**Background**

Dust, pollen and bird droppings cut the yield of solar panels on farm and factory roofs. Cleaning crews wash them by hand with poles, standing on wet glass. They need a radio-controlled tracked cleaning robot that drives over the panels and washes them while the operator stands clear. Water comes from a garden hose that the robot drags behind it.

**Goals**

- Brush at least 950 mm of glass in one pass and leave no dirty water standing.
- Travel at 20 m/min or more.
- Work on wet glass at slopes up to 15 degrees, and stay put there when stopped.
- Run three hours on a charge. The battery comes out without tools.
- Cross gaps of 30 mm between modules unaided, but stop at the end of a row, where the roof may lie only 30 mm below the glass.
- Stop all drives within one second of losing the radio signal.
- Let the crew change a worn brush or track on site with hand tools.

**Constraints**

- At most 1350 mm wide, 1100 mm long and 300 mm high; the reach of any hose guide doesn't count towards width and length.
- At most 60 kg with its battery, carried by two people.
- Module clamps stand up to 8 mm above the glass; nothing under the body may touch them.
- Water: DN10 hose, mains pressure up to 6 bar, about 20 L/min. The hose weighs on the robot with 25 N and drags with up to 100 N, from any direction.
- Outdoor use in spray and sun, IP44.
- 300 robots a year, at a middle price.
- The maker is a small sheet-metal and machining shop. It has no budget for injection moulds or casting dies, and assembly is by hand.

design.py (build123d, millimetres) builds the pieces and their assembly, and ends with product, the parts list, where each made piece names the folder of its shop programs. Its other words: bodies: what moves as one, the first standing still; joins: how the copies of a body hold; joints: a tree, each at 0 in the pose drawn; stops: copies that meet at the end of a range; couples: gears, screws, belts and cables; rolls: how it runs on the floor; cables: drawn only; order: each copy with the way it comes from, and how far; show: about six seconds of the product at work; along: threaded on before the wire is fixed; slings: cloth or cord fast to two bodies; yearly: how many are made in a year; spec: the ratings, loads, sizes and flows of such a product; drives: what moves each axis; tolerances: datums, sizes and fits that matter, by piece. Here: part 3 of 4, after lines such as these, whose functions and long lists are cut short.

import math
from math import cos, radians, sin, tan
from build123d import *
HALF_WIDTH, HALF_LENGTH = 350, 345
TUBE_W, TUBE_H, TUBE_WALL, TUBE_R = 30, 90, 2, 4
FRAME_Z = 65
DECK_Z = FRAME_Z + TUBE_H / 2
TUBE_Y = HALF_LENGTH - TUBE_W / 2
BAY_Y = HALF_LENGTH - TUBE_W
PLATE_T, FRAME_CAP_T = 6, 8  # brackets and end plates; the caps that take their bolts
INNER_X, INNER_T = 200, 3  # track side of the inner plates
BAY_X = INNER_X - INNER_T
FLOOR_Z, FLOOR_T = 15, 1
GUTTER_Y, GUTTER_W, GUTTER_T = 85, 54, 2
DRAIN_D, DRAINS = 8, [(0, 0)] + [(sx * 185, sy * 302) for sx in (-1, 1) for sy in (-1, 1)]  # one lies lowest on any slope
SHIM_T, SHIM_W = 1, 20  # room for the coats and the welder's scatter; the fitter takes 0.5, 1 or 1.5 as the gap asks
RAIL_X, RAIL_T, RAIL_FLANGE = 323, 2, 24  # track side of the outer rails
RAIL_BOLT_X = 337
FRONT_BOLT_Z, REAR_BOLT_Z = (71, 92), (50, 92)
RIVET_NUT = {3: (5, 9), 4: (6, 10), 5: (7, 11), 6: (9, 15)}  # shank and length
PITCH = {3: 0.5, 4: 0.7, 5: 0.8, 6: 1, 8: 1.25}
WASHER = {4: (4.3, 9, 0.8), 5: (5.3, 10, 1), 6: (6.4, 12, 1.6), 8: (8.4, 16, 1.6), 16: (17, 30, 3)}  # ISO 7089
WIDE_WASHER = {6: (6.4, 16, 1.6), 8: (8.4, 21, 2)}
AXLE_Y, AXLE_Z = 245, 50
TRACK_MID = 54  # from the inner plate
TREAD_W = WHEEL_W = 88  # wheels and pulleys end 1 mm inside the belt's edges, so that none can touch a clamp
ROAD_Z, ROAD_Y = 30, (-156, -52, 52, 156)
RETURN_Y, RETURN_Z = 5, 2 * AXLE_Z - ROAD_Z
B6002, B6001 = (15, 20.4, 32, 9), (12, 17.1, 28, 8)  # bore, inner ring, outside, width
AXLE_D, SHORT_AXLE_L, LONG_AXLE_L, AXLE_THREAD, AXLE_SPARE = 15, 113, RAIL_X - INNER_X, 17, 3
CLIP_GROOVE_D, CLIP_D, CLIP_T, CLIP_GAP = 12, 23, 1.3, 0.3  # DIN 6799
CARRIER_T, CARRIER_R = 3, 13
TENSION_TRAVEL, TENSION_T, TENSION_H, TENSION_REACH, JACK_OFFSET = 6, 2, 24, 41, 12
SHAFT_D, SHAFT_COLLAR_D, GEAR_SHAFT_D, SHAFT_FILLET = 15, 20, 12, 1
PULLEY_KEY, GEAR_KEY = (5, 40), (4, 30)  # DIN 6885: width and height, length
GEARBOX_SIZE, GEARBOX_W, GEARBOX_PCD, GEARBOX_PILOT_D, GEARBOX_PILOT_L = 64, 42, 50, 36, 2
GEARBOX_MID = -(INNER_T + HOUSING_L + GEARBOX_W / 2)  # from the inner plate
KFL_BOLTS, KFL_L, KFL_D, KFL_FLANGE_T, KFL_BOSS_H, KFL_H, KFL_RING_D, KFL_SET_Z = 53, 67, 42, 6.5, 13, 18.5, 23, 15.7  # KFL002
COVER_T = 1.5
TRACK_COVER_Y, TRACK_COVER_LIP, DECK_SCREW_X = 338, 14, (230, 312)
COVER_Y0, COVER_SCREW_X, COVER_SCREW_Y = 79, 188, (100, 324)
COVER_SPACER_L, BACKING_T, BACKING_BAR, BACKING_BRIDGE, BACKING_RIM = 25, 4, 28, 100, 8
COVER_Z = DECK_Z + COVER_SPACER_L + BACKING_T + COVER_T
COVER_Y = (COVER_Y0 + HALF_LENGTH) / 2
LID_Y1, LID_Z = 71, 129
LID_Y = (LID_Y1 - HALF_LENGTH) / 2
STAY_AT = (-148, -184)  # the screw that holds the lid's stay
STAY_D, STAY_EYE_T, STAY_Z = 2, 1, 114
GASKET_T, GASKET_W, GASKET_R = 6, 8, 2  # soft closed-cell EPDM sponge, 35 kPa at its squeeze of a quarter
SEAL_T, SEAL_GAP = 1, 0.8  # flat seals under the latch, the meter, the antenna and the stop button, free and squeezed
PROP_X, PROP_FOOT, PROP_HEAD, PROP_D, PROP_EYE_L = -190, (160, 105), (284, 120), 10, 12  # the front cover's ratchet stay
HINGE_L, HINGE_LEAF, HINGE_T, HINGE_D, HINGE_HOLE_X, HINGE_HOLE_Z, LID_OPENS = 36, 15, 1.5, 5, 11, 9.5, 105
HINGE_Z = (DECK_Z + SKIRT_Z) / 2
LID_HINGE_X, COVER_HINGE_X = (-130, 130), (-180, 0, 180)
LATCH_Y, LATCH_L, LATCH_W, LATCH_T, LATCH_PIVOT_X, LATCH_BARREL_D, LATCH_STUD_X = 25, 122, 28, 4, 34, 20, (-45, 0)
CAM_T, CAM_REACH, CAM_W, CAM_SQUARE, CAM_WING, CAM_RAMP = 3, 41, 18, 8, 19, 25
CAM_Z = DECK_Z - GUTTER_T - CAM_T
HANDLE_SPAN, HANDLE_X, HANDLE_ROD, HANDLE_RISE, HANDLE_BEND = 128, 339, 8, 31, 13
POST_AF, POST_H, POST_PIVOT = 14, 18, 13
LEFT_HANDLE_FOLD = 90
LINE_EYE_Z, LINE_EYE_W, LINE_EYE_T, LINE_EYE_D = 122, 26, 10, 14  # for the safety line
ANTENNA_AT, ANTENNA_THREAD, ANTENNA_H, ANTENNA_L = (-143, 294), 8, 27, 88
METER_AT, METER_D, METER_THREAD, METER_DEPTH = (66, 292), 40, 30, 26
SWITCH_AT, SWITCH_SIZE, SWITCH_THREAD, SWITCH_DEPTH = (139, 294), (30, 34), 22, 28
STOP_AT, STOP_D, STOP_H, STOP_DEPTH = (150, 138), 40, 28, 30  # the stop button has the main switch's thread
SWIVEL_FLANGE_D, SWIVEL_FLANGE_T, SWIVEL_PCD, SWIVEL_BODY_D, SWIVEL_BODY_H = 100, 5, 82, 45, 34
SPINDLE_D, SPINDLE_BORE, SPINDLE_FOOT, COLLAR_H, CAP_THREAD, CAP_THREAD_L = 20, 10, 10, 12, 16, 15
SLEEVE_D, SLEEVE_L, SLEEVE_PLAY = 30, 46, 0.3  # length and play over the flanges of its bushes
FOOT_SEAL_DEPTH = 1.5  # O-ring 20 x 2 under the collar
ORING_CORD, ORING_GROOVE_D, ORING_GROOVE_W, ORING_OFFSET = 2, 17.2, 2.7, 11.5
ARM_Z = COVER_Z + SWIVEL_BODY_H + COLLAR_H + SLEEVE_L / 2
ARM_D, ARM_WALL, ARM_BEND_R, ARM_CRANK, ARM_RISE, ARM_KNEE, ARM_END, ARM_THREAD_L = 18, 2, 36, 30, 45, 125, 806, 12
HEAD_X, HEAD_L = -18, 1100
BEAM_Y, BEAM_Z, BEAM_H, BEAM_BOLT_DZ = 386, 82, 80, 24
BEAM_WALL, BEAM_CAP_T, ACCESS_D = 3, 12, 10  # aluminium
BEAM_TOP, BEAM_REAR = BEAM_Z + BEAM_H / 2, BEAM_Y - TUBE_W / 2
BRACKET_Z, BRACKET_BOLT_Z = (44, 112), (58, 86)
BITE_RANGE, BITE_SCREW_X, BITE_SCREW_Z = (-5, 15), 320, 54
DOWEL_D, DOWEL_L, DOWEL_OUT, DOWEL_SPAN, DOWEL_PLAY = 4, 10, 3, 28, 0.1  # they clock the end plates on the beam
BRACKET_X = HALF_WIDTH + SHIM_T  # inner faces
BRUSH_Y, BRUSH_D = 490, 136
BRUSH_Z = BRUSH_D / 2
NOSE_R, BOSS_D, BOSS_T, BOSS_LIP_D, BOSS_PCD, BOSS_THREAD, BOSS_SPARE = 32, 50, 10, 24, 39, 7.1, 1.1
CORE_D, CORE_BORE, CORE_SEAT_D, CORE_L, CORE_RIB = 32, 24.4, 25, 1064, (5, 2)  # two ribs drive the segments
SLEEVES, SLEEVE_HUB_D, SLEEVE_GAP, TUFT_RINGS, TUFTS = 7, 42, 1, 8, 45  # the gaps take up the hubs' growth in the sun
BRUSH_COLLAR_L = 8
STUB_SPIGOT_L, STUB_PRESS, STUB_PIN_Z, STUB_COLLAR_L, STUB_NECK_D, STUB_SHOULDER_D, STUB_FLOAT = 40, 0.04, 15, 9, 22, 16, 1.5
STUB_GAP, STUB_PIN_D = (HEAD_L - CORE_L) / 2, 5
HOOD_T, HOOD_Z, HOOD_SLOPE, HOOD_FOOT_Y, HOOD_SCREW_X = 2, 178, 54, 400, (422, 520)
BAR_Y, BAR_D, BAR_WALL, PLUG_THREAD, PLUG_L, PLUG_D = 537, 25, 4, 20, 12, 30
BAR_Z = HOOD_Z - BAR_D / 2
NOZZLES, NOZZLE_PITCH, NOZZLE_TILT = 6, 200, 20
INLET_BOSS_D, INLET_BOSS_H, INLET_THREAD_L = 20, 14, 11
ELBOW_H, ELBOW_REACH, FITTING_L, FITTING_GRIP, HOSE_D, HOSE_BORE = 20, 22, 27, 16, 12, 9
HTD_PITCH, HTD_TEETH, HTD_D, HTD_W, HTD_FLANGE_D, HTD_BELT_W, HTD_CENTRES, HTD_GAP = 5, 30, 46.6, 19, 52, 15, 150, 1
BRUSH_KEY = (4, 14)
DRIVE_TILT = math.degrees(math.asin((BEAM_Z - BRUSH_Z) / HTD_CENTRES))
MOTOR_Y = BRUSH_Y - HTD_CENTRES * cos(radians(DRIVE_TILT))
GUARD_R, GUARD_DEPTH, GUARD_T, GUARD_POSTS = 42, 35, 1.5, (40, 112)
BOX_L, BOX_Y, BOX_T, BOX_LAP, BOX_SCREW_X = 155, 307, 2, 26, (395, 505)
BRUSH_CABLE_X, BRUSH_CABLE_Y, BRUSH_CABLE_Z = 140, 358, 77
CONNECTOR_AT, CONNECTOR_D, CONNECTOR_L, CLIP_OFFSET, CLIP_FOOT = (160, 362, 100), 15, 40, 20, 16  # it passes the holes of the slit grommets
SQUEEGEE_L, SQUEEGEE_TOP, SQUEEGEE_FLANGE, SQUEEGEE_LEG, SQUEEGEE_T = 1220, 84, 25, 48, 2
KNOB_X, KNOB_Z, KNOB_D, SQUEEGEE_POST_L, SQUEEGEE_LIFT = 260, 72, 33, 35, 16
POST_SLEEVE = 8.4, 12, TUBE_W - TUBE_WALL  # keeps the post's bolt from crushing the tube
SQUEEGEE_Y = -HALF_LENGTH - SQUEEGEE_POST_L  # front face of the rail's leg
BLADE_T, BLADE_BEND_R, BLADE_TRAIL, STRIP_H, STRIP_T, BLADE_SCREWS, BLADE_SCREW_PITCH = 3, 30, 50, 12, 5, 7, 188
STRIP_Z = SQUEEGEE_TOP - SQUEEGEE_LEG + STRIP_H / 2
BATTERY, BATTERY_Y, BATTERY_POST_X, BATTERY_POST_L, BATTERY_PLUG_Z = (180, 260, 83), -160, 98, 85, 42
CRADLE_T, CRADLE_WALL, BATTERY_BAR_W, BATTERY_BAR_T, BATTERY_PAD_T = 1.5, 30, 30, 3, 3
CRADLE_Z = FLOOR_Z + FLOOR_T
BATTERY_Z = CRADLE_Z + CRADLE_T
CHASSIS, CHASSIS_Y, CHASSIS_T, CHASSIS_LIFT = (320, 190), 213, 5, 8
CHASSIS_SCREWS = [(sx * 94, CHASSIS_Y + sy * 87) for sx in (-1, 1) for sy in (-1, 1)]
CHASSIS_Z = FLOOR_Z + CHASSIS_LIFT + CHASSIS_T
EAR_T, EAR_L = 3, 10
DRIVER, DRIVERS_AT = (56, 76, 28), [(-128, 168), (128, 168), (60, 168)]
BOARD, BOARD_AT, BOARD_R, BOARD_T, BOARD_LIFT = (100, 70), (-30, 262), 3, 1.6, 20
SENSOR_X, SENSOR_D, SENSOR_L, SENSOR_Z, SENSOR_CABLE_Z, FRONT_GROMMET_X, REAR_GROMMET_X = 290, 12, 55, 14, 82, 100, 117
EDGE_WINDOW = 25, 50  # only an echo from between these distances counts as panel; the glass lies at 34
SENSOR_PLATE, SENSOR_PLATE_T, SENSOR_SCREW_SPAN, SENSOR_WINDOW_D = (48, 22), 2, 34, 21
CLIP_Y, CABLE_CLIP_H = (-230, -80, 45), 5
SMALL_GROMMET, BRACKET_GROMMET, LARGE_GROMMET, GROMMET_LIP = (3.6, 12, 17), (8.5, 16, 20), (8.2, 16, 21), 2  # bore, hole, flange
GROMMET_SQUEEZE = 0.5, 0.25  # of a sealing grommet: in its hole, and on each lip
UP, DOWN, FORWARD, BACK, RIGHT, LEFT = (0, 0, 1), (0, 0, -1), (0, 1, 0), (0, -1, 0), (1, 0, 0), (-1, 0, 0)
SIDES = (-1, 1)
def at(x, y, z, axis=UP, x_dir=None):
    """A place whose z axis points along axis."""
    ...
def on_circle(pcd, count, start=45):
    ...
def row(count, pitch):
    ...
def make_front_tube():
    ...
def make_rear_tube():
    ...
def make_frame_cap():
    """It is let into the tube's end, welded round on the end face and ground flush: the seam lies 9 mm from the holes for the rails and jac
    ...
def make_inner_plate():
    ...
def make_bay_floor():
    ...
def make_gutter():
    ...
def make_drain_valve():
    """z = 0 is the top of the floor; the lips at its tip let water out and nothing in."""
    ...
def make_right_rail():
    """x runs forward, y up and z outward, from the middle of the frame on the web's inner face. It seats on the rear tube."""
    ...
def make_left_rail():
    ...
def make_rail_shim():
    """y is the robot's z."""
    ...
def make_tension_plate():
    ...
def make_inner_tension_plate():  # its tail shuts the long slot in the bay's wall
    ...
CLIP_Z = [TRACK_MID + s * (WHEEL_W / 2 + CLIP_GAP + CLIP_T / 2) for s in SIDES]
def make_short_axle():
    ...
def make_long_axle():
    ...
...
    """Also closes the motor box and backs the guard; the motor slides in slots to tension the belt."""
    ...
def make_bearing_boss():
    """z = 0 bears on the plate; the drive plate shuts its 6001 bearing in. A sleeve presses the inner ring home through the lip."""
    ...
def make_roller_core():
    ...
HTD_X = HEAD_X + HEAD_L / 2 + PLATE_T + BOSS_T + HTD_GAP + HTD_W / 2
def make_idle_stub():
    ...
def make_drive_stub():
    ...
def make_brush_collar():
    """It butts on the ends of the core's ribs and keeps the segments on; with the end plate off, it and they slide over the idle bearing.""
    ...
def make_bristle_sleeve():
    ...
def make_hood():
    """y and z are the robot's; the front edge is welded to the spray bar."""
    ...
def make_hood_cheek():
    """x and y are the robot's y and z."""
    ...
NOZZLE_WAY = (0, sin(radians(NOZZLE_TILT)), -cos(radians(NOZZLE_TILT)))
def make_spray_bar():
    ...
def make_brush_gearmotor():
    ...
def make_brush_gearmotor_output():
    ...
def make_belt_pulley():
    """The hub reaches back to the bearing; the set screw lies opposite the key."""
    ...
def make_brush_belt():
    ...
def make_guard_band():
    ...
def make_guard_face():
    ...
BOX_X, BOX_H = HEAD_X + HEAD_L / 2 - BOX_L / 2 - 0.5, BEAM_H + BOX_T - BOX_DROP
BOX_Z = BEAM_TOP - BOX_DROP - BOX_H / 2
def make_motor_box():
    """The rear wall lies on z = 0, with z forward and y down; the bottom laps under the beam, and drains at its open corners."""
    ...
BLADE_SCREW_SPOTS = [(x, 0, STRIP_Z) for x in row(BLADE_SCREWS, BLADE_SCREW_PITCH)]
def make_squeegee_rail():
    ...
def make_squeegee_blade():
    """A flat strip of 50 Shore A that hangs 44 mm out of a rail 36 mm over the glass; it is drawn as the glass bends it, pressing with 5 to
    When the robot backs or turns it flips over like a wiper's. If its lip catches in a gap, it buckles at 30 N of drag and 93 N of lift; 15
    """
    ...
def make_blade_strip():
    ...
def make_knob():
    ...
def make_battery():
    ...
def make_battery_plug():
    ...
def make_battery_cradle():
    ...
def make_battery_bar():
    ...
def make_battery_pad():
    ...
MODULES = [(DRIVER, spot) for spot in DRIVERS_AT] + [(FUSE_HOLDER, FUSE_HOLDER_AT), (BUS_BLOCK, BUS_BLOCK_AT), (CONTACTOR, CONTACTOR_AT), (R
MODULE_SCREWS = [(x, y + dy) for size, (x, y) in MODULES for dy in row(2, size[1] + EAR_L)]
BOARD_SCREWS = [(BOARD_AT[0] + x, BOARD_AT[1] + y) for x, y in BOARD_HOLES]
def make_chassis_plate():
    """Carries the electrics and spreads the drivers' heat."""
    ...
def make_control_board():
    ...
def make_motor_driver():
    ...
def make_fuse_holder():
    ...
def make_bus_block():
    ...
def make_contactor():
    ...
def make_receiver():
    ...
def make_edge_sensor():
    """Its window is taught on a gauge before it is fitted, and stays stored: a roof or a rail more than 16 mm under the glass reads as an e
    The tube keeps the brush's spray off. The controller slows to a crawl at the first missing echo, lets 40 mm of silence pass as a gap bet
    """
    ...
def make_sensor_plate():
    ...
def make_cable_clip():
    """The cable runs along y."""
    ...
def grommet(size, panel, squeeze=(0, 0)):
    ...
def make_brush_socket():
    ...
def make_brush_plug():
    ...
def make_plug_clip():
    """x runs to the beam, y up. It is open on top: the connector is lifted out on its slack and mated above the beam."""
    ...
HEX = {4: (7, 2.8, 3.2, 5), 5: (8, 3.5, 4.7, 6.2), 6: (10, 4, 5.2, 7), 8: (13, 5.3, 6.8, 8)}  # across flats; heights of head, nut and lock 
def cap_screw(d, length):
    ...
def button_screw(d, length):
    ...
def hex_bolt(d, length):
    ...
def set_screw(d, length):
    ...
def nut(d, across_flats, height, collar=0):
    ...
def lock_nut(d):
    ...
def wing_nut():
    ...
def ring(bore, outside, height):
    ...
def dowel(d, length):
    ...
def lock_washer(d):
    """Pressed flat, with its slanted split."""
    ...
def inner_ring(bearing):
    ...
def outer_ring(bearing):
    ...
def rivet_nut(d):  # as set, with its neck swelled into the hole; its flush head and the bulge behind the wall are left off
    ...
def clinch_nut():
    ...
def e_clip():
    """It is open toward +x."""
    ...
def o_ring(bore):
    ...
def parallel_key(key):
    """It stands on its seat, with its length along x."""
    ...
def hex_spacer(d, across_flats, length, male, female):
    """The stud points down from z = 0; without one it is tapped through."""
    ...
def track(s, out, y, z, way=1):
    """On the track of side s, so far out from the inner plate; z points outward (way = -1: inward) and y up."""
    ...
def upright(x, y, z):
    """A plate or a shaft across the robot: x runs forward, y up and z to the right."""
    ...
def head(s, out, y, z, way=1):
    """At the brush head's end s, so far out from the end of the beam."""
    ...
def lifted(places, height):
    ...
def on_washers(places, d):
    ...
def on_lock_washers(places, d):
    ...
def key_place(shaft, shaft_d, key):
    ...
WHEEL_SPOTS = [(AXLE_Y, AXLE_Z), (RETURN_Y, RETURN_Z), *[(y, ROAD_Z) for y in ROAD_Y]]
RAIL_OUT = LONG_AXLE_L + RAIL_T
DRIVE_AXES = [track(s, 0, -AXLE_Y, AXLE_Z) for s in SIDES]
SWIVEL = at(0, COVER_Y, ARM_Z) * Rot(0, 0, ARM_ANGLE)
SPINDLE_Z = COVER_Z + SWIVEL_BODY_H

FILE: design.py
GUARD = upright(HEAD_X + HEAD_L / 2 + PLATE_T, BRUSH_Y, BRUSH_Z) * Pos(*along_drive(HTD_CENTRES / 2)) * Rot(0, 0, -DRIVE_TILT)
HANDLES = [at(s * HANDLE_X, 0, DECK_Z + COVER_T, UP, (0, s, 0)) for s in SIDES] + [at(HEAD_X, BEAM_Y, BEAM_TOP + HOOD_T, UP, LEFT)]
HINGES = [at(x, s * (HALF_LENGTH + HINGE_D / 2), HINGE_Z, UP, (s, 0, 0)) for s, spots in ((-1, LID_HINGE_X), (1, COVER_HINGE_X)) for x in spots]
LATCH = at(LATCH_PIVOT_X, LATCH_Y, LATCH_Z)
TENSIONERS = [at(x, AXLE_Y, AXLE_Z, (way, 0, 0)) for s in SIDES for x, way in ((s * BAY_X, -s), (s * (RAIL_X + RAIL_T), s))]
FITTINGS = [at(*OUTLET, FORWARD), at(*INLET, BACK)]
HTD_AXES = [upright(HTD_X, BRUSH_Y, BRUSH_Z), upright(HTD_X, MOTOR_Y, BEAM_Z)]

P = {}
P["Front tube"], P["Rear tube"] = [at(0, TUBE_Y, FRAME_Z)], [at(0, -TUBE_Y, FRAME_Z, UP, LEFT)]
P["Frame cap"] = [upright(s * (HALF_WIDTH - FRAME_CAP_T / 2), y, FRAME_Z) for y in (TUBE_Y, -TUBE_Y) for s in SIDES]
P["Inner plate"] = [upright(s * (INNER_X - INNER_T / 2), 0, 0) for s in SIDES]
P["Bay floor"] = [at(0, 0, FLOOR_Z)]
P["Floor standoff"] = [at(x, y, FLOOR_Z) for x, y in CHASSIS_SCREWS]
P["Floor stud"] = [at(s * BATTERY_POST_X, BATTERY_Y, FLOOR_Z) for s in SIDES]
P["Drain valve"] = [at(x, y, CRADLE_Z) for x, y in DRAINS]
P["Gutter"] = [at(0, GUTTER_Y, DECK_Z - GUTTER_T)]
P["Left rail"], P["Right rail"] = ([track(s, LONG_AXLE_L, 0, FRAME_Z)] for s in SIDES)
P["Rail shim"] = [at(s * RAIL_BOLT_X, BAY_Y, 0, BACK) for s in SIDES]
RAIL_BOLTS = [(s * RAIL_BOLT_X, end, z) for s in SIDES for end, heights in ((1, FRONT_BOLT_Z), (-1, REAR_BOLT_Z)) for z in heights]
P["Rail washer"] = [at(x, end * HALF_LENGTH, z, (0, end, 0)) for x, end, z in RAIL_BOLTS]
P["Rail bolt"] = on_washers(P["Rail washer"], 6)
P["Rail nut"] = [at(x, end * (BAY_Y - RAIL_T - SHIM_T * (end > 0)), z, (0, -end, 0)) for x, end, z in RAIL_BOLTS]

P["Track gearmotor"] = [upright(s * (INNER_X + GEARBOX_MID), -AXLE_Y, AXLE_Z) for s in SIDES]
P["Track gearmotor output"] = P["Track gearmotor"]
P["Bearing housing"] = lifted(DRIVE_AXES, -INNER_T)
P["Drive bearing inner"] = P["Drive bearing outer"] = lifted(DRIVE_AXES, -INNER_T - B6002[3])
P["Drive shaft"] = DRIVE_AXES
P["Gear key"] = [key_place(p, GEAR_SHAFT_D, GEAR_KEY) for p in lifted(DRIVE_AXES, GEARBOX_MID)]
P["Gearbox screw"] = [p * Pos(x, y) for p in DRIVE_AXES for x, y in on_circle(GEARBOX_PCD, 4)]
P["Drive pulley"] = lifted(DRIVE_AXES, TRACK_MID)
P["Pulley key"] = [key_place(p, SHAFT_D, PULLEY_KEY) for p in P["Drive pulley"]]
P["Shaft spacer"] = lifted(P["Drive pulley"], TREAD_W / 2)
P["Flange bearing"] = P["Flange bearing insert"] = [track(s, LONG_AXLE_L, -AXLE_Y, AXLE_Z, -1) for s in SIDES]
P["Insert set screw"] = [p * at(0, SHAFT_D / 2 + 4, KFL_SET_Z, FORWARD) for p in P["Flange bearing"]]
P["Flange bearing washer"] = [p * Pos(x, 0, RAIL_OUT) for p in DRIVE_AXES for x in row(2, KFL_BOLTS)]
P["Flange bearing lock washer"] = lifted(P["Flange bearing washer"], WIDE_WASHER[6][2])
P["Flange bearing screw"] = on_lock_washers(P["Flange bearing lock washer"], 6)
P["Flange bearing nut"] = [p * Pos(x, 0, KFL_FLANGE_T) for p in P["Flange bearing"] for x in row(2, KFL_BOLTS)]
P["Idler"] = [track(s, TRACK_MID, *WHEEL_SPOTS[0]) for s in SIDES]
P["Road wheel"] = [track(s, TRACK_MID, y, z) for s in SIDES for y, z in WHEEL_SPOTS[1:]]
P["Long axle"] = [track(s, 0, y, z) for s in SIDES for y, z in WHEEL_SPOTS[:2]]
P["Short axle"] = [track(s, 0, y, z) for s in SIDES for y, z in WHEEL_SPOTS[2:]]
P["Wheel bearing inner"] = P["Wheel bearing outer"] = [track(s, TRACK_MID + e * (WHEEL_W / 2 - B6002[3]), y, z, e) for s in SIDES for y, z in WHEEL_SPOTS for e in SIDES]
P["Axle clip"] = [track(s, out - CLIP_T / 2, y, z) for s in SIDES for y, z in WHEEL_SPOTS for out in CLIP_Z]
P["Carrier"] = [upright(s * (INNER_X + SHORT_AXLE_L + CARRIER_T / 2), 0, 0) for s in SIDES]
P["Axle screw"] = [p for s in SIDES for p in [track(s, -INNER_T, y, z, -1) for y, z in WHEEL_SPOTS[1:]] + [track(s, SHORT_AXLE_L + CARRIER_T, y, ROAD_Z) for y in ROAD_Y]]
P["Axle screw"][0] *= Pos(0, 0, STAY_EYE_T)
P["Inner tension plate"], P["Tension plate"] = TENSIONERS[::2], TENSIONERS[1::2]
P["Axle washer"] = lifted(TENSIONERS, TENSION_T) + [track(s, RAIL_OUT, RETURN_Y, RETURN_Z) for s in SIDES]
P["Axle lock washer"] = on_washers(P["Axle washer"], 8)
P["Axle bolt"] = on_lock_washers(P["Axle lock washer"], 8)
# each jack screw pulls about 180 N to tension the belt; the axle bolts then hold the setting. It backs out rearward, with the brush head on
P["Jack washer"] = [p * at(TENSION_REACH - TENSION_T, 0, JACK_OFFSET, LEFT) for p in TENSIONERS]
P["Jack screw"] = on_washers(P["Jack washer"], 5)
P["Jack nut"] = [p * at(BAY_Y - AXLE_Y, 0, JACK_OFFSET, LEFT) for p in TENSIONERS]
P["Track belt"] = [upright(s * (INNER_X + TRACK_MID), 0, AXLE_Z) for s in SIDES]

P["Track cover"] = [at(s * HALF_WIDTH, 0, DECK_Z, UP, (s, 0, 0)) for s in SIDES]
P["Deck screw"] = [at(s * x, y, DECK_Z + COVER_T) for s in SIDES for x in DECK_SCREW_X for y in (TUBE_Y, -TUBE_Y)]
P["Handle post"] = [p * Pos(x, 0) for p in HANDLES for x in row(2, HANDLE_SPAN)]
P["Handle bail"] = [p * Pos(0, 0, POST_PIVOT) * Rot(-fold, 0, 0) for p, fold in zip(HANDLES, (LEFT_HANDLE_FOLD, 0, 0))]
P["Handle screw"] = [p * at(x, 0, -t, DOWN) for p, t in zip(HANDLES, (COVER_T + RAIL_T, COVER_T + RAIL_T, HOOD_T + BEAM_WALL)) for x in row(2, HANDLE_SPAN)]
P["Line eye"] = [upright(s * (HALF_WIDTH + LINE_EYE_T / 2), -TUBE_Y, 0) for s in SIDES]
P["Line eye lock washer"] = [at(s * (HALF_WIDTH + LINE_EYE_T), -TUBE_Y, z, (s, 0, 0)) for s in SIDES for z in BRACKET_BOLT_Z]
P["Line eye bolt"] = on_lock_washers(P["Line eye lock washer"], 8)
P["Cover spacer"] = [at(s * COVER_SCREW_X, y, DECK_Z) for s in SIDES for y in COVER_SCREW_Y]

P["Backing plate"], P["Front cover"] = [at(0, COVER_Y, DECK_Z + COVER_SPACER_L)], [at(0, COVER_Y, COVER_Z)]
P["Cover screw"] = lifted(P["Cover spacer"], COVER_Z - DECK_Z)
P["Cover gasket"] = [at(0, sum(COVER_GASKET_Y) / 2, DECK_Z + COVER_SPACER_L - GASKET_T)]
P["Cover stay tube"] = P["Cover stay rod"] = [at(PROP_X, *PROP_FOOT, RIGHT, Vector(0, *PROP_HEAD) - Vector(0, *PROP_FOOT))]
P["Stay lug"] = [upright(PROP_X + PROP_EYE_L / 2, *PROP_HEAD)]
P["Cover stay screw"] = [at(-INNER_X, *PROP_FOOT, LEFT), *lifted(P["Stay lug"], BACKING_T)]
P["Blanking plug"] = [at(INNER_X, *PROP_FOOT, RIGHT)]
P["Lid"], P["Lid gasket"] = [at(0, LID_Y, LID_Z)], [at(0, sum(GASKET_Y) / 2, LID_Z - COVER_T - GASKET_T)]
P["Lid hinge base"] = P["Lid hinge leaf"] = HINGES[:2]
P["Cover hinge base"] = P["Cover hinge leaf"] = HINGES[2:]
P["Stay washer"], P["Stay gripper"], P["Lid stay"] = [at(*STAY_AT, LID_Z)], [at(*STAY_ENDS[0])], [Location()]
P["Stay screw"] = lifted(P["Stay washer"], SEAL_GAP)
P["Hinge base screw"], P["Hinge screw"] = ([p * at(x, HINGE_T - HINGE_D / 2, e * HINGE_HOLE_Z, FORWARD) for p in HINGES for x in row(2, 2 * HINGE_HOLE_X)] for e in SIDES)
P["Hinge base nut"] = lifted(P["Hinge base screw"], -HINGE_T)
P["Hinge nut"] = [p * at(x, -HINGE_D / 2 - COVER_T, HINGE_HOLE_Z, BACK) for p in HINGES for x in row(2, 2 * HINGE_HOLE_X)]
P["Latch body"] = P["Latch handle"] = [LATCH]
P["Latch nut"] = [at(x, LATCH_Y, LID_Z - COVER_T, DOWN) for x in LATCH_STUD_X]
P["Latch cam"] = [LATCH * Pos(0, 0, CAM_Z - LATCH_Z)]
P["Cam screw"] = [LATCH * at(0, 0, CAM_Z - LATCH_Z, DOWN)]
P["Antenna"], P["Battery meter"], P["Main switch"] = [at(*ANTENNA_AT, COVER_Z + SEAL_GAP)], [at(*METER_AT, COVER_Z + SEAL_GAP)], [at(*SWITCH_AT, COVER_Z)]
P["Latch seal"], P["Antenna seal"], P["Meter seal"] = (lifted(P[name], -SEAL_GAP) for name in ("Latch body", "Antenna", "Battery meter"))
P["Antenna nut"], P["Meter nut"], P["Switch nut"] = ([at(*spot, COVER_Z - COVER_T, DOWN)] for spot in (ANTENNA_AT, METER_AT, SWITCH_AT))
P["Switch boot"] = P["Main switch"]
P["Stop button"], P["Stop seal"] = [at(*STOP_AT, COVER_Z + SEAL_GAP)], [at(*STOP_AT, COVER_Z)]
P["Switch nut"] += [at(*STOP_AT, COVER_Z - COVER_T, DOWN)]

# the flange and its bolts are bedded in non-setting sealant, to keep water off the electrics; its film is left off
P["Swivel base"], P["Swivel spindle"] = [at(0, COVER_Y, COVER_Z)], [at(0, COVER_Y, SPINDLE_Z)]
P["Swivel screw"] = [at(x, COVER_Y + y, COVER_Z + SWIVEL_FLANGE_T) for x, y in on_circle(SWIVEL_PCD, 4)]
P["Swivel O-ring"] = [at(0, COVER_Y, ARM_Z + e * ORING_OFFSET) for e in SIDES]
P["Foot O-ring"] = lifted(P["Swivel spindle"], -FOOT_SEAL_DEPTH / 2)
P["Swivel nut"] = [p * at(0, 0, -SWIVEL_FLANGE_T - COVER_T - BACKING_T, DOWN) for p in P["Swivel screw"]]
P["Swivel sleeve"] = P["Hose arm"] = [SWIVEL]
P["Swivel bush"] = [SWIVEL * at(0, 0, e * SLEEVE_END, (0, 0, e)) for e in SIDES]
P["Arm socket"] = [SWIVEL * at(SLEEVE_D / 2, 0, 0, RIGHT)]
P["Hose coupling"] = [SWIVEL * at(ARM_END - ARM_THREAD_L + 2, 0, ARM_RISE, RIGHT)]
P["Swivel washer"] = [at(0, COVER_Y, ARM_Z + SLEEVE_L / 2)]
P["Cap nut"] = on_washers(P["Swivel washer"], 16)
P["Push-in fitting"], P["Fitting collet"] = FITTINGS, lifted(FITTINGS, FITTING_L)
P["Link hose"] = [at(*OUTLET)]

P["Beam"] = [at(HEAD_X, BEAM_Y, BEAM_Z)]
P["Beam cap"] = [head(s, -BEAM_CAP_T / 2, BEAM_Y, BEAM_Z) for s in SIDES]
P["Bracket"], P["Cable bracket"] = ([upright(s * (BRACKET_X + PLATE_T / 2), BEAM_REAR, 0)] for s in SIDES)
P["Bracket shim"] = [at(s * HALF_WIDTH, TUBE_Y, 0, (s, 0, 0), (0, s, 0)) for s in SIDES]
P["Bracket washer"] = [at(s * (BRACKET_X + PLATE_T), TUBE_Y, z, (s, 0, 0)) for s in SIDES for z in BRACKET_BOLT_Z]
P["Bracket lock washer"] = lifted(P["Bracket washer"], WIDE_WASHER[8][2])
P["Bracket bolt"] = on_lock_washers(P["Bracket lock washer"], 8)
P["Bite nut"] = P["Bite lock nut"] = [at(s * BITE_SCREW_X, BEAM_REAR, BITE_SCREW_Z, BACK) for s in SIDES]
P["Bite screw"] = lifted(P["Bite nut"], BEAM_REAR - HALF_LENGTH - HEX[6][1])  # each head bears on the front tube with about 165 N
P["End plate dowel"] = [head(s, DOWEL_OUT - DOWEL_L, BEAM_Y, BEAM_Z + dz) for s in SIDES for dz in row(2, DOWEL_SPAN)]
P["End plate"], P["Drive plate"] = ([upright(HEAD_X + s * (HEAD_L + PLATE_T) / 2, BRUSH_Y, BRUSH_Z)] for s in SIDES)
P["End plate washer"] = [head(s, PLATE_T, BEAM_Y, BEAM_Z + dz) for s in SIDES for dz in row(2, 2 * BEAM_BOLT_DZ)]
P["End plate lock washer"] = lifted(P["End plate washer"], WIDE_WASHER[8][2])
P["End plate bolt"] = on_lock_washers(P["End plate lock washer"], 8)
P["Bearing boss"] = [at(HEAD_X + s * (HEAD_L / 2 + PLATE_T), BRUSH_Y, BRUSH_Z, (s, 0, 0)) for s in SIDES]
P["Brush bearing inner"] = P["Brush bearing outer"] = [P["Bearing boss"][0] * Pos(0, 0, -STUB_FLOAT), P["Bearing boss"][1]]
P["Boss screw"] = [p * at(x, y, -PLATE_T, DOWN) for p in P["Bearing boss"] for x, y in BOSS_SCREWS]
P["Roller core"] = [upright(HEAD_X, BRUSH_Y, BRUSH_Z)]
P["Idle stub"], P["Drive stub"] = ([head(s, -STUB_GAP, BRUSH_Y, BRUSH_Z)] for s in SIDES)
P["Stub pin"] = [at(HEAD_X + x, BRUSH_Y, BRUSH_Z - CORE_D / 2 + 1) for x in row(2, CORE_L - 2 * STUB_PIN_Z)]
P["Bristle sleeve"] = [upright(HEAD_X + x, BRUSH_Y, BRUSH_Z) for x in row(SLEEVES, CORE_L / SLEEVES)]
P["Brush collar"] = P["Idle stub"] + P["Drive stub"]
P["Collar set screw"] = [p * at(0, SLEEVE_HUB_D / 2, BRUSH_COLLAR_L / 2, FORWARD) for p in P["Brush collar"]]
P["Brush gearmotor"] = P["Brush gearmotor output"] = [head(1, 0, MOTOR_Y, BEAM_Z)]
P["Motor washer"] = [head(1, PLATE_T, MOTOR_Y + y, BEAM_Z + z) for y, z in MOTOR_SCREWS]
P["Motor screw"] = on_washers(P["Motor washer"], 5)
P["Belt pulley"] = HTD_AXES
P["Brush key"] = [key_place(p, B6001[0], BRUSH_KEY) for p in HTD_AXES]
P["Pulley set screw"] = [p * at(0, -B6001[0] / 2 - 10, 0, BACK) for p in HTD_AXES]
P["Brush belt"] = [GUARD * Pos(0, 0, BOSS_T + HTD_GAP + HTD_W / 2)]
P["Guard spacer"] = [GUARD * Pos(d - HTD_CENTRES / 2, 0) for d in GUARD_POSTS]
P["Guard band"], P["Guard face"] = [GUARD], lifted([GUARD], GUARD_DEPTH)
P["Guard screw"] = lifted(P["Guard spacer"], GUARD_DEPTH + GUARD_T)
P["Motor box"] = [at(BOX_X, BOX_Y, BOX_Z, FORWARD, RIGHT)]
P["Box screw"] = [at(x, BEAM_Y, BOX_Z - BOX_H / 2, DOWN) for x in BOX_SCREW_X]
P["Hood"], P["Spray bar"] = [at(HEAD_X, 0, 0)], [at(HEAD_X, BAR_Y, BAR_Z)]
P["Hood cheek"] = [upright(HEAD_X + x, 0, 0) for x in row(2, HEAD_L - 1 - HOOD_T)]
P["Hood washer"] = [at(HEAD_X + s * x, BEAM_Y, BEAM_TOP + HOOD_T) for s in SIDES for x in HOOD_SCREW_X]
P["Hood lock washer"], P["Hood nut"] = on_washers(P["Hood washer"], 5), lifted(P["Hood washer"], -HOOD_T)
P["Hood screw"] = on_lock_washers(P["Hood lock washer"], 5)
P["Bar plug"] = [head(s, 0, BAR_Y, BAR_Z) for s in SIDES]
P["Nozzle"] = lifted([at(HEAD_X + x, BAR_Y, BAR_Z, NOZZLE_WAY) for x in row(NOZZLES, NOZZLE_PITCH)], BAR_D / 2)
P["Inlet boss"], P["Inlet elbow"] = P["Spray bar"], [at(HEAD_X, BAR_Y, HOOD_Z + INLET_BOSS_H)]
P["Brush socket"], P["Brush plug"] = ([at(*CONNECTOR_AT, way)] for way in (RIGHT, LEFT))
P["Plug clip"] = lifted(P["Brush socket"], CLIP_OFFSET)
P["Clip screw"] = [at(CONNECTOR_AT[0] + CLIP_OFFSET, BEAM_REAR - 2, CONNECTOR_AT[2] - CLIP_FOOT, BACK)]
P["Beam nut"] = lifted(P["Box screw"], -BOX_T) + lifted(P["Clip screw"], -2)

P["Squeegee post"] = [at(s * KNOB_X, -HALF_LENGTH, KNOB_Z, BACK) for s in SIDES]
P["Post bolt"] = [at(s * KNOB_X, -BAY_Y, KNOB_Z, FORWARD) for s in SIDES]
P["Post sleeve"] = lifted(P["Post bolt"], -POST_SLEEVE[2])
P["Squeegee rail"] = P["Squeegee blade"] = [at(HEAD_X, SQUEEGEE_Y, 0)]
P["Blade strip"] = [at(HEAD_X, SQUEEGEE_Y + BLADE_T + STRIP_T / 2, STRIP_Z, FORWARD)]
P["Blade screw"] = [at(HEAD_X + x, SQUEEGEE_Y - SQUEEGEE_T, z, BACK) for x, _, z in BLADE_SCREW_SPOTS]
P["Knob washer"] = lifted(P["Squeegee post"], SQUEEGEE_POST_L + SQUEEGEE_T)
P["Knob"] = on_washers(P["Knob washer"], 8)

P["Battery cradle"], P["Battery"] = [at(0, BATTERY_Y, CRADLE_Z)], [at(0, BATTERY_Y, BATTERY_Z)]
P["Battery post"] = [at(s * BATTERY_POST_X, BATTERY_Y, BATTERY_Z + BATTERY_POST_L, DOWN, FORWARD) for s in SIDES]
P["Battery bar"] = lifted(P["Battery"], BATTERY_POST_L)
P["Battery pad"] = lifted(P["Battery bar"], -BATTERY_PAD_T)
P["Wing nut"] = [at(s * BATTERY_POST_X, BATTERY_Y, BATTERY_Z + BATTERY_POST_L + BATTERY_BAR_T) for s in SIDES]
P["Battery plug"] = [at(0, BATTERY_Y + BATTERY[1] / 2, BATTERY_Z + BATTERY_PLUG_Z, FORWARD)]
P["Chassis plate"] = [at(0, CHASSIS_Y, CHASSIS_Z - CHASSIS_T)]
P["Chassis screw"] = [at(x, y, CHASSIS_Z) for x, y in CHASSIS_SCREWS]
P["Motor driver"] = [at(*spot, CHASSIS_Z) for spot in DRIVERS_AT]
P["Fuse holder"], P["Bus block"], P["Contactor"], P["Receiver"] = ([at(*spot, CHASSIS_Z)] for _, spot in MODULES[3:])
P["Module screw"] = [at(x, y, CHASSIS_Z + EAR_T) for x, y in MODULE_SCREWS]
P["Board spacer"] = [at(x, y, CHASSIS_Z) for x, y in BOARD_SCREWS]
P["Control board"] = [at(*BOARD_AT, CHASSIS_Z + BOARD_LIFT)]
P["Board screw"] = lifted(P["Board spacer"], BOARD_LIFT + BOARD_T)
P["Edge sensor"] = [at(s * SENSOR_X, y, SENSOR_Z) for y in (TUBE_Y, -TUBE_Y) for s in SIDES]
P["Sensor plate"] = lifted(P["Edge sensor"], FRAME_Z - TUBE_H / 2 - SENSOR_PLATE_T - SENSOR_Z)
P["Sensor nut"] = [p * side for p in P["Sensor plate"] for side in (at(0, 0, 0, DOWN), at(0, 0, SENSOR_PLATE_T))]
P["Sensor screw"] = [p * at(x, 0, 0, DOWN) for p in P["Sensor plate"] for x in row(2, SENSOR_SCREW_SPAN)]
P["Frame nut"] = sorted(P["Cover spacer"], key=lambda p: p.position.Y) + lifted(P["Deck screw"], -COVER_T) + lifted(P["Sensor screw"], -SENSOR_PLATE_T)
P["Cable clip"] = [at(s * REAR_GROMMET_X, y, CRADLE_Z) for s in SIDES for y in CLIP_Y]
P["Sensor grommet"] = [at(s * x, end * BAY_Y, SENSOR_CABLE_Z, (0, -end, 0)) for end, x in ((1, FRONT_GROMMET_X), (-1, REAR_GROMMET_X)) for s in SIDES]
P["Bracket grommet"], P["Box grommet"] = ([at(x, BRUSH_CABLE_Y, BRUSH_CABLE_Z, LEFT)] for x in (BRACKET_X, BOX_X - BOX_L / 2))
P["Front grommet"] = [at(BRUSH_CABLE_X, y, BRUSH_CABLE_Z, way) for y, way in ((BAY_Y, BACK), (HALF_LENGTH, FORWARD))]


def placed(piece, places):
    return [place * piece for place in places]


if __name__ == "__main__":
    assembly = Compound(children=[
        *placed(make_front_tube(), P["Front tube"]),  # Front tube
        *placed(make_rear_tube(), P["Rear tube"]),  # Rear tube
        *placed(make_frame_cap(), P["Frame cap"]),  # Frame cap
        *placed(make_inner_plate(), P["Inner plate"]),  # Inner plate
        *placed(make_bay_floor(), P["Bay floor"]),  # Bay floor
        *placed(ring(4, 7.1, CHASSIS_LIFT), P["Floor standoff"]),  # Floor standoff
        *placed(ring(0, 5, 12), P["Floor stud"]),  # Floor stud
        *placed(make_drain_valve(), P["Drain valve"]),  # Drain valve
        *placed(make_gutter(), P["Gutter"]),  # Gutter
        *placed(make_left_rail(), P["Left rail"]),  # Left rail
        *placed(make_right_rail(), P["Right rail"]),  # Right rail
        *placed(make_rail_shim(), P["Rail shim"]),  # Rail shim
        *placed(ring(*WASHER[6]), P["Rail washer"]),  # Rail washer
        *placed(hex_bolt(6, 45), P["Rail bolt"]),  # Rail bolt
        *placed(lock_nut(6), P["Rail nut"]),  # Rail nut
        *placed(make_track_gearmotor(), P["Track gearmotor"]),  # Track gearmotor
        *placed(make_track_gearmotor_output(), P["Track gearmotor output"]),  # Track gearmotor output
        *placed(make_bearing_housing(), P["Bearing housing"]),  # Bearing housing
        *placed(inner_ring(B6002), P["Drive bearing inner"]),  # Drive bearing inner
        *placed(outer_ring(B6002), P["Drive bearing outer"]),  # Drive bearing outer
        *placed(make_drive_shaft(), P["Drive shaft"]),  # Drive shaft
        *placed(parallel_key(GEAR_KEY), P["Gear key"]),  # Gear key
        *placed(button_screw(5, 25), P["Gearbox screw"]),  # Gearbox screw
        *placed(make_drive_pulley(), P["Drive pulley"]),  # Drive pulley
        *placed(parallel_key(PULLEY_KEY), P["Pulley key"]),  # Pulley key
        *placed(make_shaft_spacer(), P["Shaft spacer"]),  # Shaft spacer
        *placed(make_flange_bearing(), P["Flange bearing"]),  # Flange bearing
        *placed(make_flange_bearing_insert(), P["Flange bearing insert"]),  # Flange bearing insert
        *placed(set_screw(4, 4), P["Insert set screw"]),  # Insert set screw
        *placed(ring(*WIDE_WASHER[6]), P["Flange bearing washer"]),  # Flange bearing washer
        *placed(lock_washer(6), P["Flange bearing lock washer"]),  # Flange bearing lock washer
        *placed(cap_screw(6, 20), P["Flange bearing screw"]),  # Flange bearing screw
        *placed(lock_nut(6), P["Flange bearing nut"]),  # Flange bearing nut
        *placed(make_idler(), P["Idler"]),  # Idler
        *placed(make_road_wheel(), P["Road wheel"]),  # Road wheel
        *placed(make_long_axle(), P["Long axle"]),  # Long axle
        *placed(make_short_axle(), P["Short axle"]),  # Short axle
        *placed(inner_ring(B6002), P["Wheel bearing inner"]),  # Wheel bearing inner
        *placed(outer_ring(B6002), P["Wheel bearing outer"]),  # Wheel bearing outer
        *placed(e_clip(), P["Axle clip"]),  # Axle clip
        *placed(make_carrier(), P["Carrier"]),  # Carrier
        *placed(button_screw(8, 16), P["Axle screw"]),  # Axle screw
        *placed(make_tension_plate(), P["Tension plate"]),  # Tension plate
        *placed(make_inner_tension_plate(), P["Inner tension plate"]),  # Inner tension plate
        *placed(ring(*WASHER[8]), P["Axle washer"]),  # Axle washer
        *placed(lock_washer(8), P["Axle lock washer"]),  # Axle lock washer
        *placed(cap_screw(8, 20), P["Axle bolt"]),  # Axle bolt
        *placed(ring(*WASHER[5]), P["Jack washer"]),  # Jack washer
        *placed(hex_bolt(5, 50), P["Jack screw"]),  # Jack screw
        *placed(rivet_nut(5), P["Jack nut"]),  # Jack nut
        *placed(make_track_belt(), P["Track belt"]),  # Track belt
        *placed(make_track_cover(), P["Track cover"]),  # Track cover
        *placed(cap_screw(4, 12), P["Deck screw"]),  # Deck screw
        *placed(rivet_nut(4), P["Frame nut"]),  # Frame nut
        *placed(make_handle_post(), P["Handle post"]),  # Handle post
        *placed(make_handle_bail(), P["Handle bail"]),  # Handle bail
        *placed(cap_screw(5, 10), P["Handle screw"]),  # Handle screw
        *placed(make_line_eye(), P["Line eye"]),  # Line eye
        *placed(lock_washer(8), P["Line eye lock washer"]),  # Line eye lock washer
        *placed(hex_bolt(8, 20), P["Line eye bolt"]),  # Line eye bolt
        *placed(hex_spacer(4, 7, COVER_SPACER_L, 8, 10), P["Cover spacer"]),  # Cover spacer
        *placed(make_backing_plate(), P["Backing plate"]),  # Backing plate
        *placed(make_front_cover(), P["Front cover"]),  # Front cover
        *placed(button_screw(4, 12), P["Cover screw"]),  # Cover screw
        *placed(make_cover_gasket(), P["Cover gasket"]),  # Cover gasket
        *placed(make_stay_lug(), P["Stay lug"]),  # Stay lug
        *placed(make_cover_stay_tube(), P["Cover stay tube"]),  # Cover stay tube
        *placed(make_cover_stay_rod(), P["Cover stay rod"]),  # Cover stay rod
        *placed(button_screw(4, 12), P["Cover stay screw"]),  # Cover stay screw
        *placed(make_blanking_plug(), P["Blanking plug"]),  # Blanking plug
        *placed(make_lid(), P["Lid"]),  # Lid
        *placed(make_lid_gasket(), P["Lid gasket"]),  # Lid gasket
        *placed(ring(4.1, 8, SEAL_GAP), P["Stay washer"]),  # Stay washer
        *placed(button_screw(4, 8), P["Stay screw"]),  # Stay screw
        *placed(make_stay_gripper(), P["Stay gripper"]),  # Stay gripper
        *placed(make_lid_stay(), P["Lid stay"]),  # Lid stay
        *placed(make_hinge_base(), P["Lid hinge base"]),  # Lid hinge base
        *placed(make_hinge_leaf(), P["Lid hinge leaf"]),  # Lid hinge leaf
        *placed(make_hinge_base(), P["Cover hinge base"]),  # Cover hinge base
        *placed(make_hinge_leaf(), P["Cover hinge leaf"]),  # Cover hinge leaf
        *placed(button_screw(3, 6), P["Hinge screw"]),  # Hinge screw
        *placed(button_screw(3, 10), P["Hinge base screw"]),  # Hinge base screw
        *placed(rivet_nut(3), P["Hinge base nut"]),  # Hinge base nut
        *placed(clinch_nut(), P["Hinge nut"]),  # Hinge nut
        *placed(make_latch_body(), P["Latch body"]),  # Latch body
        *placed(make_latch_seal(), P["Latch seal"]),  # Latch seal
        *placed(make_latch_handle(), P["Latch handle"]),  # Latch handle
        *placed(lock_nut(4), P["Latch nut"]),  # Latch nut
        *placed(make_latch_cam(), P["Latch cam"]),  # Latch cam
        *placed(button_screw(5, 10), P["Cam screw"]),  # Cam screw
        *placed(make_antenna(), P["Antenna"]),  # Antenna
        *placed(ring(ANTENNA_THREAD, 16, SEAL_T), P["Antenna seal"]),  # Antenna seal
        *placed(nut(8, 13, 4), P["Antenna nut"]),  # Antenna nut
        *placed(make_battery_meter(), P["Battery meter"]),  # Battery meter
        *placed(ring(METER_THREAD, METER_D, SEAL_T), P["Meter seal"]),  # Meter seal
        *placed(ring(METER_THREAD, 36, 6), P["Meter nut"]),  # Meter nut
        *placed(make_main_switch(), P["Main switch"]),  # Main switch
        *placed(make_switch_boot(), P["Switch boot"]),  # Switch boot
        *placed(nut(SWITCH_THREAD, 27, 4), P["Switch nut"]),  # Switch nut
        *placed(make_stop_button(), P["Stop button"]),  # Stop button
        *placed(ring(SWITCH_THREAD, 30, SEAL_T), P["Stop seal"]),  # Stop seal
        *placed(make_swivel_base(), P["Swivel base"]),  # Swivel base
        *placed(cap_screw(5, 20), P["Swivel screw"]),  # Swivel screw
        *placed(lock_nut(5), P["Swivel nut"]),  # Swivel nut
        *placed(make_swivel_spindle(), P["Swivel spindle"]),  # Swivel spindle
        *placed(o_ring(17), P["Swivel O-ring"]),  # Swivel O-ring
        *placed(o_ring(SPINDLE_D), P["Foot O-ring"]),  # Foot O-ring
        *placed(make_swivel_sleeve(), P["Swivel sleeve"]),  # Swivel sleeve
        *placed(make_swivel_bush(), P["Swivel bush"]),  # Swivel bush
        *placed(make_arm_socket(), P["Arm socket"]),  # Arm socket
        *placed(make_hose_arm(), P["Hose arm"]),  # Hose arm
        *placed(make_hose_coupling(), P["Hose coupling"]),  # Hose coupling
        *placed(ring(*WASHER[16]), P["Swivel washer"]),  # Swivel washer
        *placed(make_cap_nut(), P["Cap nut"]),  # Cap nut
        *placed(make_push_in_fitting(), P["Push-in fitting"]),  # Push-in fitting
        *placed(make_fitting_collet(), P["Fitting collet"]),  # Fitting collet
        *placed(make_link_hose(), P["Link hose"]),  # Link hose
        *placed(make_beam(), P["Beam"]),  # Beam
        *placed(make_beam_cap(), P["Beam cap"]),  # Beam cap
        *placed(make_bracket(), P["Bracket"]),  # Bracket
        *placed(make_cable_bracket(), P["Cable bracket"]),  # Cable bracket
        *placed(make_bracket_shim(), P["Bracket shim"]),  # Bracket shim
        *placed(ring(*WIDE_WASHER[8]), P["Bracket washer"]),  # Bracket washer
        *placed(lock_washer(8), P["Bracket lock washer"]),  # Bracket lock washer
        *placed(hex_bolt(8, 20), P["Bracket bolt"]),  # Bracket bolt
        *placed(rivet_nut(6), P["Bite nut"]),  # Bite nut
        *placed(hex_bolt(6, 35), P["Bite screw"]),  # Bite screw
        *placed(nut(6, HEX[6][0], HEX[6][2]), P["Bite lock nut"]),  # Bite lock nut
        *placed(dowel(DOWEL_D, DOWEL_L), P["End plate dowel"]),  # End plate dowel

        *placed(make_end_plate(), P["End plate"]),  # End plate
        *placed(make_drive_plate(), P["Drive plate"]),  # Drive plate
        *placed(ring(*WIDE_WASHER[8]), P["End plate washer"]),  # End plate washer
        *placed(lock_washer(8), P["End plate lock washer"]),  # End plate lock washer
        *placed(hex_bolt(8, 25), P["End plate bolt"]),  # End plate bolt
        *placed(make_bearing_boss(), P["Bearing boss"]),  # Bearing boss
        *placed(inner_ring(B6001), P["Brush bearing inner"]),  # Brush bearing inner
        *placed(outer_ring(B6001), P["Brush bearing outer"]),  # Brush bearing outer
        *placed(button_screw(4, 12), P["Boss screw"]),  # Boss screw
        *placed(make_roller_core(), P["Roller core"]),  # Roller core
        *placed(make_idle_stub(), P["Idle stub"]),  # Idle stub
        *placed(make_drive_stub(), P["Drive stub"]),  # Drive stub
        *placed(ring(0, STUB_PIN_D, CORE_D - 2), P["Stub pin"]),  # Stub pin
        *placed(make_bristle_sleeve(), P["Bristle sleeve"]),  # Bristle sleeve
        *placed(make_brush_collar(), P["Brush collar"]),  # Brush collar
        *placed(set_screw(4, 5), P["Collar set screw"]),  # Collar set screw
        *placed(make_brush_gearmotor(), P["Brush gearmotor"]),  # Brush gearmotor
        *placed(make_brush_gearmotor_output(), P["Brush gearmotor output"]),  # Brush gearmotor output
        *placed(ring(*WASHER[5]), P["Motor washer"]),  # Motor washer
        *placed(hex_bolt(5, 16), P["Motor screw"]),  # Motor screw
        *placed(make_belt_pulley(), P["Belt pulley"]),  # Belt pulley
        *placed(parallel_key(BRUSH_KEY), P["Brush key"]),  # Brush key
        *placed(set_screw(4, 10), P["Pulley set screw"]),  # Pulley set screw
        *placed(make_brush_belt(), P["Brush belt"]),  # Brush belt
        *placed(hex_spacer(4, 7, GUARD_DEPTH, 5, 10), P["Guard spacer"]),  # Guard spacer
        *placed(make_guard_band(), P["Guard band"]),  # Guard band
        *placed(make_guard_face(), P["Guard face"]),  # Guard face
        *placed(button_screw(4, 8), P["Guard screw"]),  # Guard screw
        *placed(make_motor_box(), P["Motor box"]),  # Motor box
        *placed(button_screw(4, 12), P["Box screw"]),  # Box screw
        *placed(make_hood(), P["Hood"]),  # Hood
        *placed(make_hood_cheek(), P["Hood cheek"]),  # Hood cheek
        *placed(make_spray_bar(), P["Spray bar"]),  # Spray bar
        *placed(ring(*WASHER[5]), P["Hood washer"]),  # Hood washer
        *placed(lock_washer(5), P["Hood lock washer"]),  # Hood lock washer
        *placed(cap_screw(5, 16), P["Hood screw"]),  # Hood screw
        *placed(rivet_nut(5), P["Hood nut"]),  # Hood nut
        *placed(rivet_nut(4), P["Beam nut"]),  # Beam nut
        *placed(make_bar_plug(), P["Bar plug"]),  # Bar plug
        *placed(make_nozzle(), P["Nozzle"]),  # Nozzle
        *placed(make_inlet_boss(), P["Inlet boss"]),  # Inlet boss
        *placed(make_inlet_elbow(), P["Inlet elbow"]),  # Inlet elbow
        *placed(make_brush_socket(), P["Brush socket"]),  # Brush socket
        *placed(make_brush_plug(), P["Brush plug"]),  # Brush plug
        *placed(make_plug_clip(), P["Plug clip"]),  # Plug clip
        *placed(button_screw(4, 12), P["Clip screw"]),  # Clip screw
        *placed(hex_spacer(8, 13, SQUEEGEE_POST_L, 0, SQUEEGEE_POST_L), P["Squeegee post"]),  # Squeegee post
        *placed(hex_bolt(8, 45), P["Post bolt"]),  # Post bolt
        *placed(ring(*POST_SLEEVE), P["Post sleeve"]),  # Post sleeve
        *placed(make_squeegee_rail(), P["Squeegee rail"]),  # Squeegee rail
        *placed(make_squeegee_blade(), P["Squeegee blade"]),  # Squeegee blade
        *placed(make_blade_strip(), P["Blade strip"]),  # Blade strip
        *placed(button_screw(4, 10), P["Blade screw"]),  # Blade screw
        *placed(ring(*WASHER[8]), P["Knob washer"]),  # Knob washer
        *placed(make_knob(), P["Knob"]),  # Knob
        *placed(make_battery_cradle(), P["Battery cradle"]),  # Battery cradle
        *placed(hex_spacer(5, 10, BATTERY_POST_L, 12, 12), P["Battery post"]),  # Battery post
        *placed(make_battery(), P["Battery"]),  # Battery
        *placed(make_battery_bar(), P["Battery bar"]),  # Battery bar
        *placed(make_battery_pad(), P["Battery pad"]),  # Battery pad
        *placed(wing_nut(), P["Wing nut"]),  # Wing nut
        *placed(make_battery_plug(), P["Battery plug"]),  # Battery plug
        *placed(make_chassis_plate(), P["Chassis plate"]),  # Chassis plate
        *placed(button_screw(4, 12), P["Chassis screw"]),  # Chassis screw
        *placed(make_motor_driver(), P["Motor driver"]),  # Motor driver
        *placed(make_fuse_holder(), P["Fuse holder"]),  # Fuse holder
        *placed(make_bus_block(), P["Bus block"]),  # Bus block
        *placed(make_contactor(), P["Contactor"]),  # Contactor
        *placed(make_receiver(), P["Receiver"]),  # Receiver
        *placed(button_screw(4, 8), P["Module screw"]),  # Module screw
        *placed(hex_spacer(3, 5.5, BOARD_LIFT, 5, 6), P["Board spacer"]),  # Board spacer
        *placed(make_control_board(), P["Control board"]),  # Control board
        *placed(button_screw(3, 6), P["Board screw"]),  # Board screw
        *placed(make_edge_sensor(), P["Edge sensor"]),  # Edge sensor
        *placed(nut(SENSOR_D, 17, 4), P["Sensor nut"]),  # Sensor nut
        *placed(make_sensor_plate(), P["Sensor plate"]),  # Sensor plate
        *placed(button_screw(4, 12), P["Sensor screw"]),  # Sensor screw
        *placed(make_cable_clip(), P["Cable clip"]),  # Cable clip
        *placed(grommet(SMALL_GROMMET, TUBE_WALL, GROMMET_SQUEEZE), P["Sensor grommet"]),  # Sensor grommet
        *placed(grommet(LARGE_GROMMET, TUBE_WALL, GROMMET_SQUEEZE), P["Front grommet"]),  # Front grommet
        *placed(grommet(BRACKET_GROMMET, PLATE_T), P["Bracket grommet"]),  # Bracket grommet
        *placed(grommet(LARGE_GROMMET, BOX_T, GROMMET_SQUEEZE), P["Box grommet"]),  # Box grommet
    ])


# ---------------------------------------------------------------- pieces: what they are made of, or what is bought
STEEL, SHEET_STEEL, STAINLESS, STAINLESS_BAR = "mild steel S235", "steel DC01", "stainless steel 304", "stainless steel 303"
ALU_SHEET, ALU_BAR, ALU_PROFILE = "aluminium 5052-H32", "aluminium 6061-T6", "aluminium 6063-T6"
ACETAL, FOAM, SILICONE, FR4 = "acetal (POM)", "foam", "silicone", "FR4"
GREY, YELLOW, BLUE, BRIGHT = "#98a4aa paint", "#f8c000 paint", "#0b48d8 plastic", "stainless steel"
TRACK_MOTOR = "worm gear motor BLDC 24 V 150 W 3200 rpm with Hall encoder, 40:1 self-locking, hollow shaft 12"
BRUSH_MOTOR = "planetary gear motor BLDC 24 V 200 W 3000 rpm with Hall encoder, 6.7:1, shaft 12, IP65"
KFL = "flange bearing unit KFL002, bore 15, rubber seals"
HANDLE = "folding handle 128 mm with friction pivots, stainless"
HINGE = "butt hinge 36 x 30 with stop at 105 degrees, stainless"
LATCH_UNIT = "flush quarter-turn cabinet latch with key button, detent and flat seal, IP65"
METER = "round battery meter 24 V with flat seal, front IP65"
ANTENNA = "hinged whip antenna 433 MHz with bulkhead socket and flat seal, IP65"
COVER_STAY = "telescopic ratchet stay, 125 to 176 mm between swivel eyes tapped M4, stainless"
CONNECTOR = "overmoulded push-fit motor {}, keyed, 15 across, IP66, 3 x 30 A and 5 signal poles"
WALL_GROMMET = "slit sealing grommet for hole 16, panel 2, cable 8"
SWITCH = "main switch 24 V 10 A with splash boot"
STOP_BUTTON = "latching emergency stop button 40 mm, red, M22x1, one normally closed contact, with flat seal, IP65"
EDGE_SENSOR = "ultrasonic sensor M12 with sound tube, 24 V, NPN, teach-in window set to {} to {} mm, off outside it and without an echo, IP67".format(*EDGE_WINDOW)
FITTING = "push-in fitting G1/4 with thread sealant, for hose 12"


def thread(male, d, start, end, pitch=None):
    return {"male": male, "d": d, "pitch": pitch or PITCH[d], "from": list(start), "to": list(end)}


def made(folder, material, finish, threads=()):
    return {"folder": folder, "material": material, "finish": finish, **({"threads": threads} if threads else {})}


def bought(name, finish, material, grams, threads=(), **more):
    return {"bought": name, "finish": finish, "material": material, "grams": grams, **({"threads": threads} if threads else {}), **more}


def standard(name):
    return {"bought": name, "finish": BRIGHT, "material": "stainless steel"}


def locked(name):
    return standard(f"{name} with nylon patch")


def wide_washer(d, grams):
    return bought("wide washer {:g} x {:g} x {:g}, stainless".format(*WIDE_WASHER[d]), BRIGHT, "stainless steel", grams)


def split_washer(d, grams):
    return bought(f"split lock washer DIN 127 B M{d}, stainless", BRIGHT, "stainless steel", grams)


def blind_nut(d):
    return bought(f"blind rivet nut M{d}, knurled shank, flush head, stainless", BRIGHT, "stainless steel", d / 3, [thread(False, d, (0, 0, 0), (0, 0, -RIVET_NUT[d][1]))])


def spacer(d, length, male, female, grams):
    threads = [thread(False, d, (0, 0, length), (0, 0, length - female))] + [thread(True, d, (0, 0, 0), (0, 0, -male))] * bool(male)
    return bought(f"hexagon spacer M{d} x {length}, {'male and female' if male else 'tapped through'}, stainless", BRIGHT, "stainless steel", grams, threads)


PIECES = {
    "Front tube": made("front_tube", STEEL, GREY),
    "Rear tube": made("rear_tube", STEEL, GREY),
    "Frame cap": made("frame_cap", STEEL, GREY),
    "Inner plate": made("inner_plate", STEEL, GREY),
    "Bay floor": made("bay_floor", SHEET_STEEL, GREY),
    "Floor standoff": standard("STANDOFF M4x8"),
    "Floor stud": standard("STUD M5x12"),
    "Drain valve": bought("duckbill drain grommet for hole 8, panel 1", "black rubber", "rubber EPDM", 1),
    "Gutter": made("gutter", SHEET_STEEL, GREY),
    "Left rail": made("left_rail", SHEET_STEEL, GREY),
    "Right rail": made("right_rail", SHEET_STEEL, GREY),
    "Rail shim": made("rail_shim", STAINLESS, BRIGHT),
    "Rail washer": standard("ISO7089 M6"),
    "Rail bolt": standard("ISO4017 M6x45"),
    "Rail nut": standard("ISO7040 M6"),
    "Track gearmotor": bought(TRACK_MOTOR, "black paint", "aluminium", 2250, [t for x, y in on_circle(GEARBOX_PCD, 4) for s in SIDES for t in [thread(False, 5, (x, y, s * GEARBOX_W / 2), (x, y, s * (GEARBOX_W / 2 - 11)))]]),
    "Track gearmotor output": bought(TRACK_MOTOR, "steel", "steel", 70),
    "Bearing housing": made("bearing_housing", ALU_BAR, "aluminium"),
    "Drive bearing inner": {"bought": "BEARING 6002 with rubber seals"},
    "Drive bearing outer": {"bought": "BEARING 6002 with rubber seals"},
    "Drive shaft": made("drive_shaft", STAINLESS_BAR, BRIGHT),
    "Gear key": bought("parallel key DIN 6885 A 4x4x30", "steel", "steel", 4),
    "Gearbox screw": locked("ISO7380 M5x25"),
    "Drive pulley": made("drive_pulley", ALU_PROFILE, "aluminium"),
    "Pulley key": bought("parallel key DIN 6885 A 5x5x40", "steel", "steel", 8),
    "Shaft spacer": made("shaft_spacer", STAINLESS_BAR, BRIGHT),
    "Flange bearing": bought(KFL, "zinc", "zinc", 65),
    "Flange bearing insert": bought(KFL, "steel", "steel", 30, [thread(False, 4, (0, KFL_RING_D / 2, KFL_SET_Z), (0, SHAFT_D / 2, KFL_SET_Z))]),
    "Insert set screw": locked("ISO4026 M4x4"),
    "Flange bearing washer": wide_washer(6, 2),
    "Flange bearing lock washer": split_washer(6, 0.8),
    "Flange bearing screw": standard("ISO4762 M6x20"),
    "Flange bearing nut": standard("ISO7040 M6"),
    "Idler": made("idler", ACETAL, "white plastic"),
    "Road wheel": made("road_wheel", ACETAL, "white plastic"),
    "Long axle": made("long_axle", STAINLESS_BAR, BRIGHT),
    "Short axle": made("short_axle", STAINLESS_BAR, BRIGHT),
    "Wheel bearing inner": {"bought": "BEARING 6002 with rubber seals"},
    "Wheel bearing outer": {"bought": "BEARING 6002 with rubber seals"},
    "Axle clip": standard("DIN6799 12"),
    "Carrier": made("carrier", ALU_SHEET, "aluminium"),
    "Axle screw": locked("ISO7380 M8x16"),
    "Tension plate": made("tension_plate", STAINLESS, BRIGHT),
    "Inner tension plate": made("inner_tension_plate", STAINLESS, BRIGHT),
    "Axle washer": standard("ISO7089 M8"),
    "Axle lock washer": split_washer(8, 1.6),
    "Axle bolt": standard("ISO4762 M8x20"),
    "Jack washer": standard("ISO7089 M5"),
    "Jack screw": locked("ISO4017 M5x50"),
    "Jack nut": blind_nut(5),
    "Track belt": bought("timing belt T10 x 1260 x 90 with notched V-guide K13, steel cords, red rubber facing 65 Shore A grooved into blocks", "#a8322a rubber", "rubber", 1050),
    "Track cover": made("track_cover", ALU_SHEET, GREY),
    "Deck screw": standard("ISO4762 M4x12"),
    "Frame nut": blind_nut(4),
    "Handle post": bought(HANDLE, "chrome", "stainless steel", 16, [thread(False, 5, (0, 0, 0), (0, 0, 8))]),
    "Handle bail": bought(HANDLE, "chrome", "stainless steel", 70),
    "Handle screw": locked("ISO4762 M5x10"),
    "Line eye": made("line_eye", STAINLESS, BRIGHT),
    "Line eye lock washer": split_washer(8, 1.6),
    "Line eye bolt": locked("ISO4017 M8x20"),
    "Cover spacer": spacer(4, COVER_SPACER_L, 8, 10, 8),
    "Backing plate": made("backing_plate", ALU_SHEET, "aluminium"),
    "Front cover": made("front_cover", ALU_SHEET, YELLOW),
    "Cover screw": standard("ISO7380 M4x12"),
    "Cover gasket": made("cover_gasket", FOAM, "black foam"),
    "Stay lug": made("stay_lug", ALU_SHEET, "aluminium"),
    "Cover stay tube": bought(COVER_STAY, BRIGHT, "stainless steel", 35, [thread(False, 4, (0, 0, -BAY_X - PROP_X), (0, 0, PROP_EYE_L / 2))]),
    "Cover stay rod": bought(COVER_STAY, BRIGHT, "stainless steel", 29, [thread(False, 4, (PROP_L, 0, PROP_EYE_L / 2), (PROP_L, 0, -PROP_EYE_L / 2))]),
    "Cover stay screw": locked("ISO7380 M4x12"),
    "Blanking plug": bought("blind grommet for hole 4.5, panel 3", "black rubber", "rubber EPDM", 0.2),
    "Lid": made("lid", ALU_SHEET, YELLOW),
    "Lid gasket": made("lid_gasket", FOAM, "black foam"),
    "Stay washer": bought("sealing washer 4.1 x 8 x 0.8, nylon", "white plastic", "PA6", 0.1),
    "Stay screw": locked("ISO7380 M4x8"),
    "Lid stay": bought(f"polyester cord lanyard 2 x {STAY_L:.0f}, 900 N, with an eye M8", "black fabric", "fabric", 4),
    "Stay gripper": bought("cord gripper with female thread M4, for cord 2, nickel-plated brass", "nickel", "brass", 5, [thread(False, 4, (0, 0, 0), (0, 0, -9))]),
    "Lid hinge base": bought(HINGE, "black paint", "stainless steel", 8),
    "Lid hinge leaf": bought(HINGE, "black paint", "stainless steel", 7),
    "Cover hinge base": bought(HINGE, YELLOW, "stainless steel", 8),
    "Cover hinge leaf": bought(HINGE, YELLOW, "stainless steel", 7),
    "Hinge screw": locked("ISO7380 M3x6"),
    "Hinge base screw": locked("ISO7380 M3x10"),
    "Hinge base nut": blind_nut(3),
    "Hinge nut": standard("CLINCH M3"),
    "Latch body": bought(LATCH_UNIT, "chrome", "zinc", 95, [thread(True, 4, (x - LATCH_PIVOT_X, 0, 0), (x - LATCH_PIVOT_X, 0, -9)) for x in LATCH_STUD_X]),
    "Latch seal": bought(LATCH_UNIT, "black rubber", "rubber EPDM", 3),
    "Latch handle": bought(LATCH_UNIT, "chrome", "zinc", 55, [thread(False, 5, (0, 0, 0.3 - LATCH_DROP - CAM_T), (0, 0, 12 - LATCH_DROP))]),
    "Latch nut": standard("ISO10511 M4"),
